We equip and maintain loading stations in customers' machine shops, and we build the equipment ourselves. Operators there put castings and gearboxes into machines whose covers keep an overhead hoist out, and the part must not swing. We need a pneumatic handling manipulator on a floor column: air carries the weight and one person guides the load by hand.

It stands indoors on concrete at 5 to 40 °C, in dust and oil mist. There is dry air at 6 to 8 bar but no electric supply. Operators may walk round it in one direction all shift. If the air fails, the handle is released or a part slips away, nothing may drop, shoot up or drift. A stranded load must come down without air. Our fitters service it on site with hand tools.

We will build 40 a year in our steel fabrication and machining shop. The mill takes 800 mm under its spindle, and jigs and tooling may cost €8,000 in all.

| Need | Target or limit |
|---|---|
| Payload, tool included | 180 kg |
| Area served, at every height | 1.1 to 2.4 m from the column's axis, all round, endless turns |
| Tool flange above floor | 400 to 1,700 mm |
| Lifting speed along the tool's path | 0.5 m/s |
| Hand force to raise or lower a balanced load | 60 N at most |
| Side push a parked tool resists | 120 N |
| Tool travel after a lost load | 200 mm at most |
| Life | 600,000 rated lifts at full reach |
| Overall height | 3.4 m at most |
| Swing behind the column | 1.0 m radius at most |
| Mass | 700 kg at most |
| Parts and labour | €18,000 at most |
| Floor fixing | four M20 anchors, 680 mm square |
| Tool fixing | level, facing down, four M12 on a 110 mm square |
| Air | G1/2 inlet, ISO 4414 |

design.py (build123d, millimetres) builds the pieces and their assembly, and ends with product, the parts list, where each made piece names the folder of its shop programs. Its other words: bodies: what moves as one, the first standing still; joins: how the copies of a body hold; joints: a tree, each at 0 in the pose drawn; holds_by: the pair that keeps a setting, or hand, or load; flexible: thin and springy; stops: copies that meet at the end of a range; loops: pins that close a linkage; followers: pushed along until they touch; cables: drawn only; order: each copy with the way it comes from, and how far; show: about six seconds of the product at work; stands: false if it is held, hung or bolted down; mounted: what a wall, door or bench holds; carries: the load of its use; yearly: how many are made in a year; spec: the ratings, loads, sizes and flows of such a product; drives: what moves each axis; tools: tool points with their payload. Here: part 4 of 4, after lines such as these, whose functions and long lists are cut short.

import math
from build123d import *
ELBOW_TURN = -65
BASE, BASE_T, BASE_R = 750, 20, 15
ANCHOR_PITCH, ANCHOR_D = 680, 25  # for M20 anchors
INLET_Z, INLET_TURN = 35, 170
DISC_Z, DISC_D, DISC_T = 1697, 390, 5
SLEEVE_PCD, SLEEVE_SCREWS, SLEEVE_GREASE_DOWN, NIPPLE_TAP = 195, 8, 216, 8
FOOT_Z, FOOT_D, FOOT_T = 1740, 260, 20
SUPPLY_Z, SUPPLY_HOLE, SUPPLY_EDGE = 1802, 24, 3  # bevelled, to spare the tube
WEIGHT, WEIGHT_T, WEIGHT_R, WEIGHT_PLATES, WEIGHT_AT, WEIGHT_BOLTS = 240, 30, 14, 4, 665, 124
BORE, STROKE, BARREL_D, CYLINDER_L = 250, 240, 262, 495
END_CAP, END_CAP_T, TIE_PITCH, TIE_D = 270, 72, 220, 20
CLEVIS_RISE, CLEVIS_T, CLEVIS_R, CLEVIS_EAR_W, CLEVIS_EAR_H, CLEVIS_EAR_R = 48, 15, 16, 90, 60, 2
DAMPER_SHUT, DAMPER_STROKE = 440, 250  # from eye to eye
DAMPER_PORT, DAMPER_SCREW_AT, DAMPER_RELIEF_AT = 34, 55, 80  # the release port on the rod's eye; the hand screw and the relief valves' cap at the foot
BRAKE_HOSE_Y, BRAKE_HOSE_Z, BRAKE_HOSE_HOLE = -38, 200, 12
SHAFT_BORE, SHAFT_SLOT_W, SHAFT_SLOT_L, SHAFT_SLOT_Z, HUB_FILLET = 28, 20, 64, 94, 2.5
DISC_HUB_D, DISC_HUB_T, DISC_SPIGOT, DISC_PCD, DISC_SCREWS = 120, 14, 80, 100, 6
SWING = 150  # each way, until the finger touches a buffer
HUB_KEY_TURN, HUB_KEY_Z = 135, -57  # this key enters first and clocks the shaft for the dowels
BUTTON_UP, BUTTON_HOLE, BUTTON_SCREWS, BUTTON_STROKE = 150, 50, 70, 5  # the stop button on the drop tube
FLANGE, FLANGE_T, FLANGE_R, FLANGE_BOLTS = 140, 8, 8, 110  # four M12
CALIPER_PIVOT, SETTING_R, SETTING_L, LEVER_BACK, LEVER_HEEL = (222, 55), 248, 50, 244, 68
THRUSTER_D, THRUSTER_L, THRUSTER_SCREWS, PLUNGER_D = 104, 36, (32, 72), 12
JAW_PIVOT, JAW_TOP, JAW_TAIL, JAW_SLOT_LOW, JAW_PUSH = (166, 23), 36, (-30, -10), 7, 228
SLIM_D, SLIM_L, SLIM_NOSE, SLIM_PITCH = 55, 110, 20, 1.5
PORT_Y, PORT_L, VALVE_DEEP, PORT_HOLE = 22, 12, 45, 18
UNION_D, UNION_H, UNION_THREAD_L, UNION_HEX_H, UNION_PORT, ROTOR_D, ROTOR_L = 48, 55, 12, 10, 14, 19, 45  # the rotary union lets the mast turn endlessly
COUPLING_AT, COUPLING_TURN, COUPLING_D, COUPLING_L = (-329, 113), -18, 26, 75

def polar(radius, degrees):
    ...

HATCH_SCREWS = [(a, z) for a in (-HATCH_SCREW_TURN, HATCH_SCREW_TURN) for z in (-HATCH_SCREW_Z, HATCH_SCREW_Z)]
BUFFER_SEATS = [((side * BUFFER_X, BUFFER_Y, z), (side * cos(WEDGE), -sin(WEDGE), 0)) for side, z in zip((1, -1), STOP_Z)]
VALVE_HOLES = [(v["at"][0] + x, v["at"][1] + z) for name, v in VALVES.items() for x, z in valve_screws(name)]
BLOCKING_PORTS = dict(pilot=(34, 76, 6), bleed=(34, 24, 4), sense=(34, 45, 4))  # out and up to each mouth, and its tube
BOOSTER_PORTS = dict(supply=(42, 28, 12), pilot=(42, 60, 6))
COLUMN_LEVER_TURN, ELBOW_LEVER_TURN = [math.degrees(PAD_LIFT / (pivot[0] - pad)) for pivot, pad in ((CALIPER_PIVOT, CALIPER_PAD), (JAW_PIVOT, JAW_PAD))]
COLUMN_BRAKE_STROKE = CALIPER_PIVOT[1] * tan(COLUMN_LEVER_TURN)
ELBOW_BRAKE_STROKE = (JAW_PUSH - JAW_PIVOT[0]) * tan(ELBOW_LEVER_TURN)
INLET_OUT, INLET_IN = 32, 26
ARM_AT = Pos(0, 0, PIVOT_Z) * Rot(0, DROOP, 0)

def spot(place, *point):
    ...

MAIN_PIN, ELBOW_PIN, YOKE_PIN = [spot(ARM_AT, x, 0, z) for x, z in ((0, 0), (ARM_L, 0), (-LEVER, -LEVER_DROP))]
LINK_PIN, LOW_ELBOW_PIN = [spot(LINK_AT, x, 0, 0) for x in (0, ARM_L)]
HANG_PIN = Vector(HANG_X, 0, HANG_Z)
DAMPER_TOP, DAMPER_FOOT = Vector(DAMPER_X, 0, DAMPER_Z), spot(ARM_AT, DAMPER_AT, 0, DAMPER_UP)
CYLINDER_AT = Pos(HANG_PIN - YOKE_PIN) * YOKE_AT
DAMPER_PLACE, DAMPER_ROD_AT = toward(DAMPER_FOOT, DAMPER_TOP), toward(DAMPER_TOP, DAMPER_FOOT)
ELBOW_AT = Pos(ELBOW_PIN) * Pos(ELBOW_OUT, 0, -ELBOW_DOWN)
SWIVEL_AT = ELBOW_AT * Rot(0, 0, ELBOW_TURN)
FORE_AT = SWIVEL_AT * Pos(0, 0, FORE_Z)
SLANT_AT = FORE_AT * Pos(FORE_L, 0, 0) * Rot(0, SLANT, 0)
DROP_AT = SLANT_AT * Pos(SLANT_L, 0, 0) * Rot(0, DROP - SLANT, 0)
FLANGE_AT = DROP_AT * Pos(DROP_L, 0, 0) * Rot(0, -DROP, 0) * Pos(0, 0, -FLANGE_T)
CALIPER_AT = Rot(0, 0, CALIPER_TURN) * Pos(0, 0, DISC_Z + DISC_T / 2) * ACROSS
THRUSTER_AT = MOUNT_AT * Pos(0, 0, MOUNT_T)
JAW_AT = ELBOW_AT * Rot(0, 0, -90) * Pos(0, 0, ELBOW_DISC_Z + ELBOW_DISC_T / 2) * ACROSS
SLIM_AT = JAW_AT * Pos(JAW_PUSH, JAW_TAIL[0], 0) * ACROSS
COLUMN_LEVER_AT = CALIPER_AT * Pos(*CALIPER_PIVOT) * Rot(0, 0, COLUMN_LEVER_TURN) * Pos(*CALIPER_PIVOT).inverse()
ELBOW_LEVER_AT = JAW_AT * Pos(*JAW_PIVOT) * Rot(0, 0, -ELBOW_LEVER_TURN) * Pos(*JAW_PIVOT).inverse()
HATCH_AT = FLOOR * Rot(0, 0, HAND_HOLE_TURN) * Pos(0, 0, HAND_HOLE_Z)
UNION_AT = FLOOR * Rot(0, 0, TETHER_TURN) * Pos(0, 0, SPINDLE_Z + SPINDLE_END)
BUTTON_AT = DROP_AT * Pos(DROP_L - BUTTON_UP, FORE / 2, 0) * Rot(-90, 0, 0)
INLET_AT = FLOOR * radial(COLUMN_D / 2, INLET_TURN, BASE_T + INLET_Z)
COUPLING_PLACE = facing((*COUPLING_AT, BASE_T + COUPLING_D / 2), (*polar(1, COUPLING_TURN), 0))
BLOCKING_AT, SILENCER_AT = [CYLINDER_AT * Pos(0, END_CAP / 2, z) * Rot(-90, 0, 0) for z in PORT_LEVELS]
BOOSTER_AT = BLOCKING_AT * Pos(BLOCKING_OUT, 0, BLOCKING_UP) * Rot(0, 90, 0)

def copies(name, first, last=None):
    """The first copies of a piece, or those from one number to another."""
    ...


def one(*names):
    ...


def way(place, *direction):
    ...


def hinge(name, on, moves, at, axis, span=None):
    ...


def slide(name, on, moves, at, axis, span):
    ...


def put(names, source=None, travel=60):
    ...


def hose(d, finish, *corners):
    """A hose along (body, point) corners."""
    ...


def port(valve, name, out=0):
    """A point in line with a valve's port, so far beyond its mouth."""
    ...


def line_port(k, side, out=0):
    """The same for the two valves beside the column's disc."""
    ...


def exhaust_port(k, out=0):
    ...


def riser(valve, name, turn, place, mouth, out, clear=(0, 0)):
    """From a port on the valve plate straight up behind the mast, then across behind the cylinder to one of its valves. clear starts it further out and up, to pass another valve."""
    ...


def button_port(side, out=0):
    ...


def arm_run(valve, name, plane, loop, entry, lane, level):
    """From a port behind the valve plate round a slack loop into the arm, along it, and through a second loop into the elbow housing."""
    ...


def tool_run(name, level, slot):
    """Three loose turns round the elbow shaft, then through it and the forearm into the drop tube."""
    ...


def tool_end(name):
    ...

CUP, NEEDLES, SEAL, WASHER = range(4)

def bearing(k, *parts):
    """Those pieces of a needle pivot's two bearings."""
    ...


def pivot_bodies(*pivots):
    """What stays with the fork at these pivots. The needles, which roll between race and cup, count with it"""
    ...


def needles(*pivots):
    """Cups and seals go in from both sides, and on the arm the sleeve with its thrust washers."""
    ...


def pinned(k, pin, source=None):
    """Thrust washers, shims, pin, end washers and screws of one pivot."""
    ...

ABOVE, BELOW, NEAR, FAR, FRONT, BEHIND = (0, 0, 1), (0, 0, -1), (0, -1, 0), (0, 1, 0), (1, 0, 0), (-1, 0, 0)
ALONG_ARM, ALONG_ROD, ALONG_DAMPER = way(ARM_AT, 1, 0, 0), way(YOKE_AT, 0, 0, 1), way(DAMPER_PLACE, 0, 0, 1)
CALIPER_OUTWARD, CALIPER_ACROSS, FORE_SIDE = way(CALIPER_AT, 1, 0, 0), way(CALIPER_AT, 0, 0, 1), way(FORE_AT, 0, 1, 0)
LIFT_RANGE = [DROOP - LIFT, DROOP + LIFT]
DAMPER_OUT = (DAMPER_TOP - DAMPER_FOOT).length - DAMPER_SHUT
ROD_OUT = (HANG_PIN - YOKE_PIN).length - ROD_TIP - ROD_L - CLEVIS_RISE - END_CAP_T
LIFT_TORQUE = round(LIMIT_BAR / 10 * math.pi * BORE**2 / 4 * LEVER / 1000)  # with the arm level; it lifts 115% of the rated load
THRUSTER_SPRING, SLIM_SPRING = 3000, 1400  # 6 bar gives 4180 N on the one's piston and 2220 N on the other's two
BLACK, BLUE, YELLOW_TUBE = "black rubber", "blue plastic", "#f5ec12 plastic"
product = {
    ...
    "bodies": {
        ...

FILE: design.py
        "mast": one("Spindle", "Seal ring", "Spindle locknut", "Mast foot", "Near upright", "Far upright", "Mast stay", "Side rail", "Mast cap", "Cylinder lug", "Grease nipple", "Upper damper pin", "Brake bracket",
                    "Quick exhaust valve", "Column caliper", "Column lever pin", "Brake pad", "Setting screw", "Setting nut", "Column brake actuator", "Column brake actuator cover", "Valve plate", "Service unit",
                    "Brake valve", "Branch block", "Selector valve", "Load limiter", "Pressure guard", "Bleed valve", "Brake regulator", "Brake throttle", "Actuator flange", "Rotary union rotor",
                    "Priority valve", "Balance check valve", "Shuttle valve", "Pad adjuster", "Lock screw", "Lock screw tip", "Lug bearing outer ring", "Lug circlip", "Foot grommet")
        + [c for name in ("Column bearing cone", "Cross bar", "Lug packer", "Long pin", "Damper spacer", "Circlip", "Valve post", "Post screw", "Exhaust screw", "Pilot regulator", "Rail cap")
           for c in copies(name, 2)]
        + copies("Mast screw", 6) + copies("Bracket screw", 5) + copies("Actuator screw", 4) + copies("Plate screw", 4) + copies("Valve screw", len(VALVE_HOLES)) + pivot_bodies(0, 1),
        "arm": one("Main arm", "Main boss", "Arm head", "Pivot boss", "Lower damper pin", "Inlet grommet", "Outlet grommet") + copies("Weight sleeve", 2) + copies("Damper lug", 2) + copies("Counterweight plate", 8)
        + copies("Weight rod", 2) + copies("Weight washer", 4) + copies("Dome nut", 4) + [c for k in (0, 2, 4) for c in bearing(k, CUP, SEAL)] + copies("Damper spacer", 3, 4) + copies("Circlip", 3, 4),
        "link": one("Lower link") + copies("Link eye", 2) + [c for k in (1, 3) for c in bearing(k, CUP, SEAL)],
        "elbow": one("Elbow housing", "Backing plate", "Elbow grommet", "Window trim", "Housing cover", "Stop post", "Elbow bracket", "Elbow caliper", "Elbow lever pin", "Elbow brake actuator")
        + ["Brake pad-3", "Pad adjuster-2", "Lock screw-2", "Lock screw tip-2"] + copies("Grease nipple", 2, 3) + copies("Elbow bracket screw", 4) + copies("Cover screw", 4)
        + [c for name in ("Bearing block", "Cheek", "Elbow bearing cup", "Elbow seal", "Short pin", "Caliper screw", "Stop buffer") for c in copies(name, 2)] + pivot_bodies(2, 3),
        "forearm": one("Elbow shaft", "Disc hub", "Elbow brake disc", "Elbow locknut", "Shaft plug", "Stop ring", "Forearm hub", "Forearm tube", "Forearm cap", "Slant tube", "Drop tube", "Tool flange",
                       "Tool connector", "Forearm plug", "Stop valve")
        + [c for name in ("Elbow bearing cone", "Key", "Hub dowel", "Gusset", "Connector screw", "Button screw") for c in copies(name, 2)] + copies("Disc screw", DISC_SCREWS),
        "barrel": one("Lift cylinder barrel", "Clevis plate", "Blocking valve", "Balance regulator", "Silencer", "Lug bearing inner ring") + copies("Ear set screw", 2)
        + copies("Clevis bolt", 4) + ["Long pin-3"] + pivot_bodies(5),
        "rod": one("Lift cylinder rod", "Rod nut", "Crosshead", "Yoke tab") + copies("Yoke bar", 2) + ["Short pin-3"] + pivot_bodies(4),
        "stop button": one("Stop button"),
        "damper tube": one("Damper tube"),
        "damper rod": one("Damper rod"),
        "column plunger": one("Column brake plunger"),
        "column lever": ["Column brake lever-1", "Brake pad-2"],
        "elbow plunger": one("Elbow brake plunger"),
        "elbow lever": ["Elbow brake lever-1", "Brake pad-4"],
    },
    "joins": [[a, b, "weld"] for a, others in {  # MAG fillet, flare and bevel welds
        "Column-1": one("Base plate", "Head flange") + copies("Brace", 4),
        "Base plate-1": copies("Brace", 4),
        "Mast foot-1": copies("Cross bar", 2),
        "Near upright-1": one("Mast foot", "Mast stay", "Mast cap", "Side rail", "Lug packer") + copies("Cross bar", 2),
        "Far upright-1": one("Mast foot", "Mast stay", "Mast cap") + ["Lug packer-2"] + copies("Cross bar", 2),
        "Side rail-1": copies("Rail cap", 2),
        "Cylinder lug-1": one("Mast cap") + copies("Lug packer", 2),
        "Main arm-1": one("Main boss", "Arm head", "Pivot boss") + copies("Weight sleeve", 2) + copies("Damper lug", 2),
        "Lower link-1": copies("Link eye", 2),
        "Crosshead-1": copies("Yoke bar", 2),
        "Yoke tab-1": ["Yoke bar-2"],
        "Elbow housing-1": copies("Bearing block", 2) + copies("Cheek", 2) + one("Backing plate", "Stop post"),
        "Forearm tube-1": one("Forearm hub", "Forearm cap", "Slant tube") + copies("Gusset", 2),
        "Forearm hub-1": copies("Gusset", 2),
        "Drop tube-1": one("Slant tube", "Tool flange"),
    }.items() for b in others] + [[a, b, "press"] for a, others in {
        "Bearing sleeve-1": copies("Column bearing cup", 2) + copies("Column seal", 2),
        "Cylinder lug-1": one("Lug bearing outer ring"),
        **{boss: bearing(k, CUP, SEAL) for k, boss in enumerate(("Main boss-1", "Link eye-1", "Arm head-1", "Link eye-2", "Pivot boss-1"))},
        "Bearing block-1": ["Elbow bearing cup-1", "Elbow seal-1"],
        "Bearing block-2": ["Elbow bearing cup-2", "Elbow seal-2"],
        "Forearm tube-1": one("Forearm plug"),
        "Elbow shaft-1": one("Forearm hub", "Shaft plug"),
        "Forearm hub-1": copies("Hub dowel", 2),
        "Upper damper pin-1": one("Near upright", "Far upright"),  # both damper pins also have circlips
        "Lower damper pin-1": copies("Damper lug", 2),
        "Column caliper-1": one("Column lever pin"),
        "Elbow caliper-1": one("Elbow lever pin"),
        "Column brake actuator-1": one("Column brake actuator cover"),
    }.items() for b in others] + [[b, a, "snap"] for a, others in {
        "Upper damper pin-1": copies("Circlip", 2),
        "Lower damper pin-1": copies("Circlip", 3, 4),
        "Cylinder lug-1": one("Lug circlip"),
        "Mast foot-1": one("Foot grommet"),
        "Main arm-1": one("Inlet grommet", "Outlet grommet"),
        "Elbow housing-1": one("Elbow grommet", "Window trim"),
    }.items() for b in others] + [["Hose coupling-1", "Base plate-1", "rests"]],
    "joints": [
        hinge("column swivel", "column", "mast", (0, 0, DISC_Z), ABOVE),
        hinge("lift", "mast", "arm", MAIN_PIN, NEAR, LIFT_RANGE),
        hinge("link pivot", "mast", "link", LINK_PIN, NEAR),
        hinge("elbow pivot", "arm", "elbow", ELBOW_PIN, NEAR),
        hinge("elbow swivel", "elbow", "forearm", ELBOW_AT.position, ABOVE, [-SWING - ELBOW_TURN, SWING - ELBOW_TURN]),
        hinge("cylinder pivot", "mast", "barrel", HANG_PIN, NEAR),
        slide("stroke", "barrel", "rod", YOKE_PIN, -ALONG_ROD, [-ROD_OUT, STROKE - ROD_OUT]),
        hinge("damper pivot", "arm", "damper tube", DAMPER_FOOT, NEAR),
        slide("damper stroke", "damper tube", "damper rod", DAMPER_TOP, ALONG_DAMPER, [-DAMPER_OUT, DAMPER_STROKE - DAMPER_OUT]),
        slide("column brake", "mast", "column plunger", THRUSTER_AT.position, -CALIPER_OUTWARD, [0, COLUMN_BRAKE_STROKE]),
        hinge("column brake lever", "mast", "column lever", spot(CALIPER_AT, *CALIPER_PIVOT, 0), -CALIPER_ACROSS, [0, COLUMN_LEVER_TURN]),
        slide("elbow brake", "elbow", "elbow plunger", SLIM_AT.position, ABOVE, [0, ELBOW_BRAKE_STROKE]),
        hinge("elbow brake lever", "elbow", "elbow lever", spot(JAW_AT, *JAW_PIVOT, 0), way(JAW_AT, 0, 0, 1), [0, ELBOW_LEVER_TURN]),
        slide("stop button", "forearm", "stop button", BUTTON_AT.position, way(BUTTON_AT, 0, 0, -1), [0, BUTTON_STROKE]) | {"holds_by": one("Stop button", "Stop valve")},
    ],
    "loops": [
        {"between": ["link", "elbow"], "at": LOW_ELBOW_PIN, "axis": NEAR},
        {"between": ["rod", "arm"], "at": YOKE_PIN, "axis": NEAR},
        {"between": ["damper rod", "mast"], "at": DAMPER_TOP, "axis": NEAR},
    ],
    "followers": [
        {"joint": "column brake lever", "between": one("Column brake lever", "Column brake plunger"), "toward": -1},
        {"joint": "elbow brake lever", "between": one("Elbow brake lever", "Elbow brake plunger"), "toward": -1},
    ],
    "stops": [
        *[{"joint": "lift", "at": end, "between": one("Lift cylinder rod", "Lift cylinder barrel")} for end in LIFT_RANGE],  # the piston on its cushioned caps
        *[{"joint": "elbow swivel", "at": end - ELBOW_TURN, "between": ["Stop ring-1", buffer]} for end, buffer in zip((SWING, -SWING), copies("Stop buffer", 2))],
        *[{"joint": "stop button", "at": end, "between": one("Stop button", "Stop valve")} for end in (0, BUTTON_STROKE)],
        {"joint": "column brake lever", "at": 0, "between": one("Column brake lever", "Setting screw")},  # the screw is set, not tightened, and its nut locks it
        {"joint": "column brake lever", "at": COLUMN_LEVER_TURN, "between": ["Brake pad-2", "Column brake disc-1"]},
        {"joint": "elbow brake lever", "at": ELBOW_LEVER_TURN, "between": ["Brake pad-4", "Elbow brake disc-1"]},
    ],
    # The operator swings both swivels by hand. The lift's brake is the damper's oil lock, which shuts by itself at 0.6 m/s at the tool.
    # A lost 180 kg asks 12.7 kN of it at rest. The shock opens its relief at 20 kN, two thirds of its rating, and the tool stops within 160 mm; the pins then bend with 490 MPa of their 750.
    # With a lining of 0.35 they hold 420 and 210 N m, which is 145 and 175 N at the tool. The actuator's stroke follows the moving pad's wear, and the adjuster the fixed pad's:
    # it is turned in until the pad touches, then back by one flat of its key. Even a lever's whole force bends a disc with only 560 MPa of its 850.
    "drives": [
        {"joint": "lift", "by": one("Lift cylinder barrel", "Lift cylinder rod"), "rated": LIFT_TORQUE, "peak": LIFT_TORQUE, "speed": 18, "brake": True},
        {"joint": "column brake", "by": one("Column brake actuator", "Column brake plunger"), "rated": THRUSTER_SPRING, "peak": THRUSTER_SPRING, "speed": 10},
        {"joint": "elbow brake", "by": one("Elbow brake actuator", "Elbow brake plunger"), "rated": SLIM_SPRING, "peak": SLIM_SPRING, "speed": 10},
    ],
    "tools": [{"on": "Tool flange-1", "at": FLANGE_AT.position, "payload_kg": 180}],
    # There is no electric supply. One air rail: works air at 6 to 8 bar, 100 normal litres a cycle, set to 6 bar by the service unit.
    #   Supply: floor hose, coupling (it isolates and vents the machine at the floor), inlet fitting, 12 mm tube up the column, rotary union, spindle, service unit, branch block.
    #   Lift: branch block, 12 mm tube, priority valve, balance regulator, blocking valve, upper chamber. The lower chamber breathes through the silencer.
    #     The priority valve gives the lift only what leaves 5 bar in the rail, so a fill can't trip the guard: 15 normal litres a second on a 6 bar supply, which takes up 180 kg in 1 to 2 s and lifts it at 0.5 m/s.
    #   Pilot: branch block, the "empty" and "loaded" regulators, selector valve, load limiter, balance regulator; 6 mm.
    #     The selector keeps its last position if a signal or the supply is lost. The tool gives "loaded" only with a load gripped, and holds "empty" on from when that is set down or gone.
    #   Run: the tool's hold-to-run handle, stop valve with the red button, 4 mm tube to the brake valve's pilot.
    #   Brakes: branch block, pressure guard, brake valve, then 6 mm tubes to the shuttle valve, to the balance check valve, to the elbow actuator,
    #     and through regulator (sets the drag), throttle (eases the release) and quick exhaust valve to the column actuator.
    #     Letting go, the stop button, a burst run or brake tube, or a rail under 4.5 bar locks all three axes and cuts the cylinder off from the loaded pressure.
    #   Blocking valve: the shuttle valve opens it on run or on "empty", so the cylinder vents to the empty pressure with the handle let go too.
    #   Lift lock: brake valve, balance check valve, damper's release port. The check compares the cylinder's tap with the pilot pressure, by two 4 mm tubes,
    #     and opens the lock only once they lie within 0.15 bar, which is 110 N at the tool. So the arm stays locked while the cylinder fills or vents, and if either tube bursts.
    #   Lowering without air: open the damper's hand screw, then the bleed valve, which a 4 mm tube joins to the cylinder's side of the blocking valve.
    #   Tool connector: 8 mm tool air, kept by a non-return valve in the connector itself; 4 mm signals "loaded", "empty" and run.
    # Loops at both ends of the arm take up the lift, and a coil in the elbow housing the swing: its 8 mm tube is 920 long there; the tight end of the swing takes 780, and the slack end has room for 980.
    # The ties at the grommets, at the shaft's slot, on the mast and under its foot aren't drawn
    "cables": [
        hose(14, BLACK, ("column", (-782, 268, 7)), ("column", (-590, 250, 7)), ("column", spot(COUPLING_PLACE, 0, 0, -75)), ("column", COUPLING_PLACE.position)),
        hose(14, BLACK, *[("column", p) for p in (spot(COUPLING_PLACE, 0, 0, COUPLING_L), spot(COUPLING_PLACE, 0, 0, COUPLING_L + 25), spot(INLET_AT, 0, 0, INLET_OUT + 25), spot(INLET_AT, 0, 0, INLET_OUT))]),
        hose(12, BLACK, *[("column", p) for p in (spot(INLET_AT, 0, 0, -INLET_IN), (0, 0, BASE_T + INLET_Z), spot(UNION_AT, 0, 0, -UNION_H - UNION_PORT))]),
        hose(12, BLACK, *[("mast", p) for p in (spot(UNION_AT, 0, 0, UNION_THREAD_L), (0, 0, SUPPLY_Z), (0, 162, SUPPLY_Z))], port("service", "supply", 50), port("service", "supply")),
        *[hose(d, BLUE, port(*start), port(*end)) for d, start, end in (
            (12, ("service", "out"), ("branch", "supply")), (12, ("branch", "out"), ("priority", "supply")), (6, ("branch", "brake"), ("guard", "supply")), (6, ("guard", "out"), ("brake", "supply")),
            (6, ("branch", "empty"), ("empty", "supply")), (6, ("branch", "loaded"), ("loaded", "supply")), (6, ("empty", "out"), ("selector", "empty")), (6, ("loaded", "out"), ("selector", "loaded")),
            (6, ("selector", "out"), ("limiter", "supply")), (4, ("selector", "vent"), ("shuttle", "empty")), (6, ("brake", "blocking"), ("shuttle", "run")), (6, ("brake", "lock"), ("check", "supply")))],
        hose(4, BLUE, port("limiter", "sense"), port("limiter", "sense", 25), port("check", "pilot", 25), port("check", "pilot")),
        hose(4, BLUE, *riser("bleed", "supply", 2450, BLOCKING_AT, BLOCKING_PORTS["bleed"], 220)),
        hose(12, BLUE, *riser("priority", "out", 2590, BOOSTER_AT, BOOSTER_PORTS["supply"], 170)),
        hose(6, BLUE, *riser("limiter", "out", 2630, BOOSTER_AT, BOOSTER_PORTS["pilot"], 130)),
        hose(4, BLUE, *riser("check", "cylinder", 2670, BLOCKING_AT, BLOCKING_PORTS["sense"], 60)),
        hose(6, BLUE, port("shuttle", "out"), port("shuttle", "out", 20), *riser("shuttle", "out", 2680, BLOCKING_AT, BLOCKING_PORTS["pilot"], 45, clear=(58, 60))),
        hose(6, BLACK, port("check", "out"), port("check", "out", 26), ("mast", (150, 78, 2640)), *[("damper rod", spot(DAMPER_ROD_AT, -DAMPER_PORT - out, 0, 0)) for out in (55, 0)]),
        hose(6, BLACK, port("brake", "column"), port("brake", "column", 28), *[("mast", (154, 92, z)) for z in (2210, FOOT_Z - 5)], *[("mast", (*polar(128, a), FOOT_Z - 5)) for a in (55, 85, 120, 155)],
             line_port(0, -1, 50), line_port(0, -1)),
        hose(6, BLACK, line_port(0, 1), line_port(0, 1, 11), line_port(1, -1)),
        hose(6, BLACK, line_port(1, 1), line_port(1, 1, 68), exhaust_port(0)),
        hose(6, BLACK, exhaust_port(1), exhaust_port(1, 45), *[("mast", spot(THRUSTER_AT, 0, THRUSTER_D / 2 + PORT_L + out, 10)) for out in (50, 0)]),
        hose(8, YELLOW_TUBE, *arm_run("service", "tool", 78, (151, 1990, 2185), (0, 0), -11, 189), *tool_run("air", 189, SHAFT_SLOT_Z + 11), *tool_end("air")),
        hose(4, YELLOW_TUBE, *arm_run("selector", "to_loaded", 90, (50, 2250, 1960), (-5, -12), -3, 182.5), *tool_run("loaded", 182.5, SHAFT_SLOT_Z - 1), *tool_end("loaded")),
        hose(4, YELLOW_TUBE, *arm_run("selector", "to_empty", 85, (50, 2250, 1970), (5, -12), 2, 173.5), *tool_run("empty", 173.5, SHAFT_SLOT_Z - 13), *tool_end("empty")),
        hose(4, YELLOW_TUBE, *arm_run("brake", "signal", 71.5, (140, 2220, 1965), (-12, 8), 7, 178), *tool_run("run", 178, SHAFT_SLOT_Z - 1), button_port(-1, 40), button_port(-1)),
        hose(4, YELLOW_TUBE, button_port(1), button_port(1, 20), *tool_end("run")),
        hose(6, YELLOW_TUBE, *arm_run("brake", "elbow", 66, (148, 2250, 1950), (9, 9), 13, BRAKE_HOSE_Z), *[("elbow", spot(ELBOW_AT, x, y, BRAKE_HOSE_Z)) for x, y in ((-35, BRAKE_HOSE_Y), (86, BRAKE_HOSE_Y), (86, -120))],
             ("elbow", spot(SLIM_AT, -70, 0, 76)), ("elbow", spot(SLIM_AT, -SLIM_D / 2 - PORT_L, 0, 76))),
    ],
    "order": [
        put("Base plate-1"), put("Column-1", ABOVE), put(copies("Brace", 4), ABOVE, 400), put("Head flange-1", ABOVE),
        put("Inlet fitting-1", way(INLET_AT, 0, 0, 1)), put("Hose coupling-1", ABOVE),
        {"group": "swivel", "steps": [
            put("Bearing sleeve-1"), put(["Column bearing cup-1", "Column bearing cone-1"], ABOVE), put("Column seal-1", ABOVE), put("Spindle-1", ABOVE, 380),
            put(["Column bearing cup-2", "Column bearing cone-2"], BELOW, 90), put("Column seal-2", BELOW), put("Seal ring-1", BELOW), put("Spindle locknut-1", BELOW),
            put(one("Rotary union body", "Rotary union rotor"), BELOW), put("Union tether-1", BELOW), put(copies("Tether screw", 2), BELOW, 20)]},
        put("@swivel", ABOVE, 420), put("Column brake disc-1", ABOVE, 80), put(copies("Sleeve screw", SLEEVE_SCREWS), ABOVE),
        put("Grease nipple-4", way(HATCH_AT, 1, 0, 0)), put("Column hatch-1", way(HATCH_AT, 1, 0, 0)),
        *[put(screw, way(HATCH_AT, *polar(1, a), 0), 20) for screw, (a, _) in zip(copies("Hatch screw", 4), HATCH_SCREWS)],
        {"group": "mast", "steps": [
            put("Far upright-1"), put("Mast stay-1", NEAR),
            {"group": "lug", "steps": [put("Cylinder lug-1"), put("Lug packer-1", NEAR), put("Lug packer-2", FAR)]}, put("@lug", NEAR), put("Near upright-1", NEAR),
            put("Mast foot-1", BELOW), put("Cross bar-1", BEHIND), put("Cross bar-2", FRONT), put("Mast cap-1", ABOVE), put("Side rail-1", NEAR), put("Rail cap-1", BEHIND), put("Rail cap-2", FRONT),
            put(one("Lug bearing outer ring", "Lug bearing inner ring"), NEAR), put("Lug circlip-1", NEAR, 30),
            put("Foot grommet-1", ABOVE, 20), put("Grease nipple-1", ABOVE)]},
        put("@mast", ABOVE), put(copies("Mast screw", 6), ABOVE, 45),
        {"group": "link", "steps": [put("Lower link-1"), put("Link eye-1", -ALONG_ARM), put("Link eye-2", ALONG_ARM), *needles(1, 3)]},
        put("@link", ALONG_ARM, 120), *pinned(1, "Long pin-2", BEHIND),
        {"group": "arm", "steps": [put("Main arm-1"), put(one("Main boss", "Pivot boss") + copies("Weight sleeve", 2), NEAR, 110), put("Arm head-1", ALONG_ARM), put("Damper lug-1", NEAR), put("Damper lug-2", FAR),
                                   *needles(0, 2, 4), put("Inlet grommet-1", FAR, 15), put("Outlet grommet-1", way(ARM_AT, 0, 0, -1), 15)]},
        put("@arm", ALONG_ARM, 860), *pinned(0, "Long pin-1", BEHIND),
        {"group": "elbow", "steps": [
            put("Elbow housing-1"), put("Backing plate-1", ABOVE, 150), put("Bearing block-1", BELOW), put("Bearing block-2", ABOVE), put(copies("Cheek", 2), BEHIND),
            put("Stop post-1", FAR), *[put(buffer, looks, 15) for buffer, (_, looks) in zip(copies("Stop buffer", 2), BUFFER_SEATS)],
            put("Grease nipple-2", NEAR), put("Grease nipple-3", FRONT), put("Elbow grommet-1", FRONT, 15), put("Window trim-1", BEHIND, 15),
            put(["Elbow bearing cup-1", "Elbow bearing cone-1"], BELOW), put("Elbow seal-1", BELOW),
            {"group": "forearm", "steps": [
                put("Forearm tube-1"), put("Forearm cap-1", way(FORE_AT, -1, 0, 0)), put("Forearm hub-1", ABOVE), put("Gusset-1", -FORE_SIDE), put("Gusset-2", FORE_SIDE),
                put("Slant tube-1", way(SLANT_AT, 1, 0, 0)), put("Drop tube-1", way(DROP_AT, 1, 0, 0)), put("Tool flange-1", BELOW),
                {"group": "shaft", "steps": [put("Elbow shaft-1"), put("Key-2", way(SWIVEL_AT, *polar(1, HUB_KEY_TURN), 0), 15)]},
                put("@shaft", ABOVE, 100), put("Hub dowel-1", -FORE_SIDE), put("Hub dowel-2", FORE_SIDE)]},
            put("@forearm", BELOW, 350), put(["Elbow bearing cup-2", "Elbow bearing cone-2"], ABOVE, 120), {"put": ["Key-1"], "path": [way(FORE_AT, -7, 0, 0), [0, 0, 90]]}, put("Elbow seal-2", ABOVE, 80),
            {"group": "disc", "steps": [put("Disc hub-1"), put("Stop ring-1", BELOW), put("Elbow brake disc-1", ABOVE), put(copies("Disc screw", DISC_SCREWS), ABOVE)]},
            put("@disc", ABOVE, 100), put("Elbow locknut-1", ABOVE), put("Shaft plug-1", ABOVE)]},
        put("@elbow", FRONT, 120), *pinned(2, "Short pin-1", BEHIND), *pinned(3, "Short pin-2", BEHIND),

        {"group": "cylinder", "steps": [
            put(one("Lift cylinder barrel", "Lift cylinder rod")),
            put("Clevis plate-1", ALONG_ROD), put(copies("Clevis bolt", 4), ALONG_ROD), put(one("Blocking valve", "Silencer"), FAR), put("Balance regulator-1", way(BOOSTER_AT, 0, 0, 1), 30), put("Rod nut-1", -ALONG_ROD, 80),
            {"group": "yoke", "steps": [put("Crosshead-1"), put("Yoke bar-1", NEAR), put("Yoke bar-2", FAR), put("Yoke tab-1", FAR)]}, put("@yoke", -ALONG_ROD)]},
        {"put": ["@cylinder"], "path": [[-170, 0, 0], [0, 0, 200]]}, *pinned(5, "Long pin-3"), put(copies("Ear set screw", 2), ALONG_ROD, 30), *pinned(4, "Short pin-3", BEHIND),
        put(one("Damper tube", "Damper rod"), way(DAMPER_PLACE, 1, 0, 0), 120), put(copies("Damper spacer", 4), way(DAMPER_PLACE, 1, 0, 0), 90),
        put(one("Upper damper pin", "Lower damper pin"), NEAR, 240), put(["Circlip-1", "Circlip-3"], NEAR, 20), put(["Circlip-2", "Circlip-4"], FAR, 20),
        put(copies("Weight rod", 2), NEAR, 260),
        *[put(f"Counterweight plate-{k + 1}", NEAR if k < WEIGHT_PLATES else FAR, 170) for k in range(2 * WEIGHT_PLATES)],
        *[put(copies(name, first, first + 1), source) for name in ("Weight washer", "Dome nut") for first, source in ((1, NEAR), (3, FAR))],
        {"group": "column brake", "steps": [
            put("Column caliper-1"), put("Pad adjuster-1", BELOW, 30), put("Brake pad-1", BELOW, 15), put(one("Lock screw", "Lock screw tip"), -CALIPER_ACROSS, 25),
            {"group": "column lever", "steps": [put("Column brake lever-1"), put("Brake pad-2", way(COLUMN_LEVER_AT, 0, 1, 0), 15)]}, put("@column lever", BELOW, 120),
            put("Column lever pin-1", CALIPER_ACROSS), put("Actuator flange-1", CALIPER_OUTWARD), put(copies("Actuator screw", 4), CALIPER_OUTWARD),
            put(one("Column brake actuator", "Column brake actuator cover", "Column brake plunger"), CALIPER_OUTWARD),
            {"group": "setting", "steps": [put("Setting screw-1"), put("Setting nut-1", BELOW)]}, put("@setting", ABOVE)]},
        {"group": "bracket", "steps": [
            put("Brake bracket-1"), put(copies("Valve post", 2) + one("Quick exhaust valve"), BELOW), put(one("Brake regulator", "Brake throttle"), BELOW), put(copies("Post screw", 2) + copies("Exhaust screw", 2), ABOVE)]},
        {"put": ["@bracket"], "path": [[0, 0, 2], [0, -200, 0]]}, put(copies("Bracket screw", 3), ABOVE, 40), put("@column brake", CALIPER_OUTWARD, 100), put(copies("Bracket screw", 4, 5), ABOVE, 40),
        put("Elbow bracket-1", NEAR), put(copies("Elbow bracket screw", 4), NEAR, 30),
        {"group": "elbow brake", "steps": [
            put("Elbow caliper-1"), put("Pad adjuster-2", ABOVE, 30), put("Brake pad-3", ABOVE, 15), put(["Lock screw-2", "Lock screw tip-2"], FRONT, 25),
            {"group": "elbow lever", "steps": [put("Elbow brake lever-1"), put("Brake pad-4", way(ELBOW_LEVER_AT, 0, -1, 0), 15)]}, put("@elbow lever", ABOVE),
            put("Elbow lever pin-1", FRONT), put(one("Elbow brake actuator", "Elbow brake plunger"), BELOW)]},
        put("@elbow brake", NEAR, 80), put(copies("Caliper screw", 2), BELOW, 30),
        {"group": "valves", "steps": [
            put("Valve plate-1"), put(one("Service unit", "Pressure guard", "Brake valve", "Branch block", "Selector valve", "Load limiter", "Bleed valve", "Priority valve", "Balance check valve", "Shuttle valve")
                                      + copies("Pilot regulator", 2), FAR),
            put(copies("Valve screw", len(VALVE_HOLES)), FAR)]},
        put("@valves", FAR), put(copies("Plate screw", 4), FAR),
        # The tubes are pulled in before these four close their hand holes.
        put("Housing cover-1", FAR), put(copies("Cover screw", 4), FAR, 20), put("Forearm plug-1", BELOW, 20),
        put(one("Stop valve", "Stop button"), FORE_SIDE), put(copies("Button screw", 2), FORE_SIDE, 20), put("Tool connector-1", BELOW), put(copies("Connector screw", 2), BELOW, 20),
    ],
    "show": [
        {"move": {"lift": -20, "elbow swivel": 25}, "seconds": 1},
        {"move": {"lift": 28}, "seconds": 1.4},
        {"move": {"column swivel": -80, "elbow swivel": 110}, "seconds": 1.4},
        {"move": {"lift": -10}, "seconds": 1},
        {"move": {"stop button": BUTTON_STROKE, "column brake": COLUMN_BRAKE_STROKE, "elbow brake": ELBOW_BRAKE_STROKE}, "seconds": 0.2},
        {"move": {"stop button": 0, "column brake": 0, "elbow brake": 0}, "seconds": 0.2},
        {"move": {"column swivel": 0, "lift": 0, "elbow swivel": 0}, "seconds": 1.3},
    ],
    "carries": [{"on": ["Tool flange-1"], "newtons": 1766}],
    "stands": False,
    "mounted": ["Base plate-1"],
    "spec": {
        "grams": 637000,
        "mates": [["Column-1", "G1/2"], ["Tool flange-1", f"holes {FLANGE_BOLTS}"], ["Base plate-1", f"holes {ANCHOR_PITCH}"]],
        "flows": [{"of": "air", "bar": 6, "in": spot(BOOSTER_AT, 0, 0, 20), "out": spot(CYLINDER_AT, 0, 0, -CLEVIS_RISE - END_CAP_T - 20), "bore": 18}],
    },
}
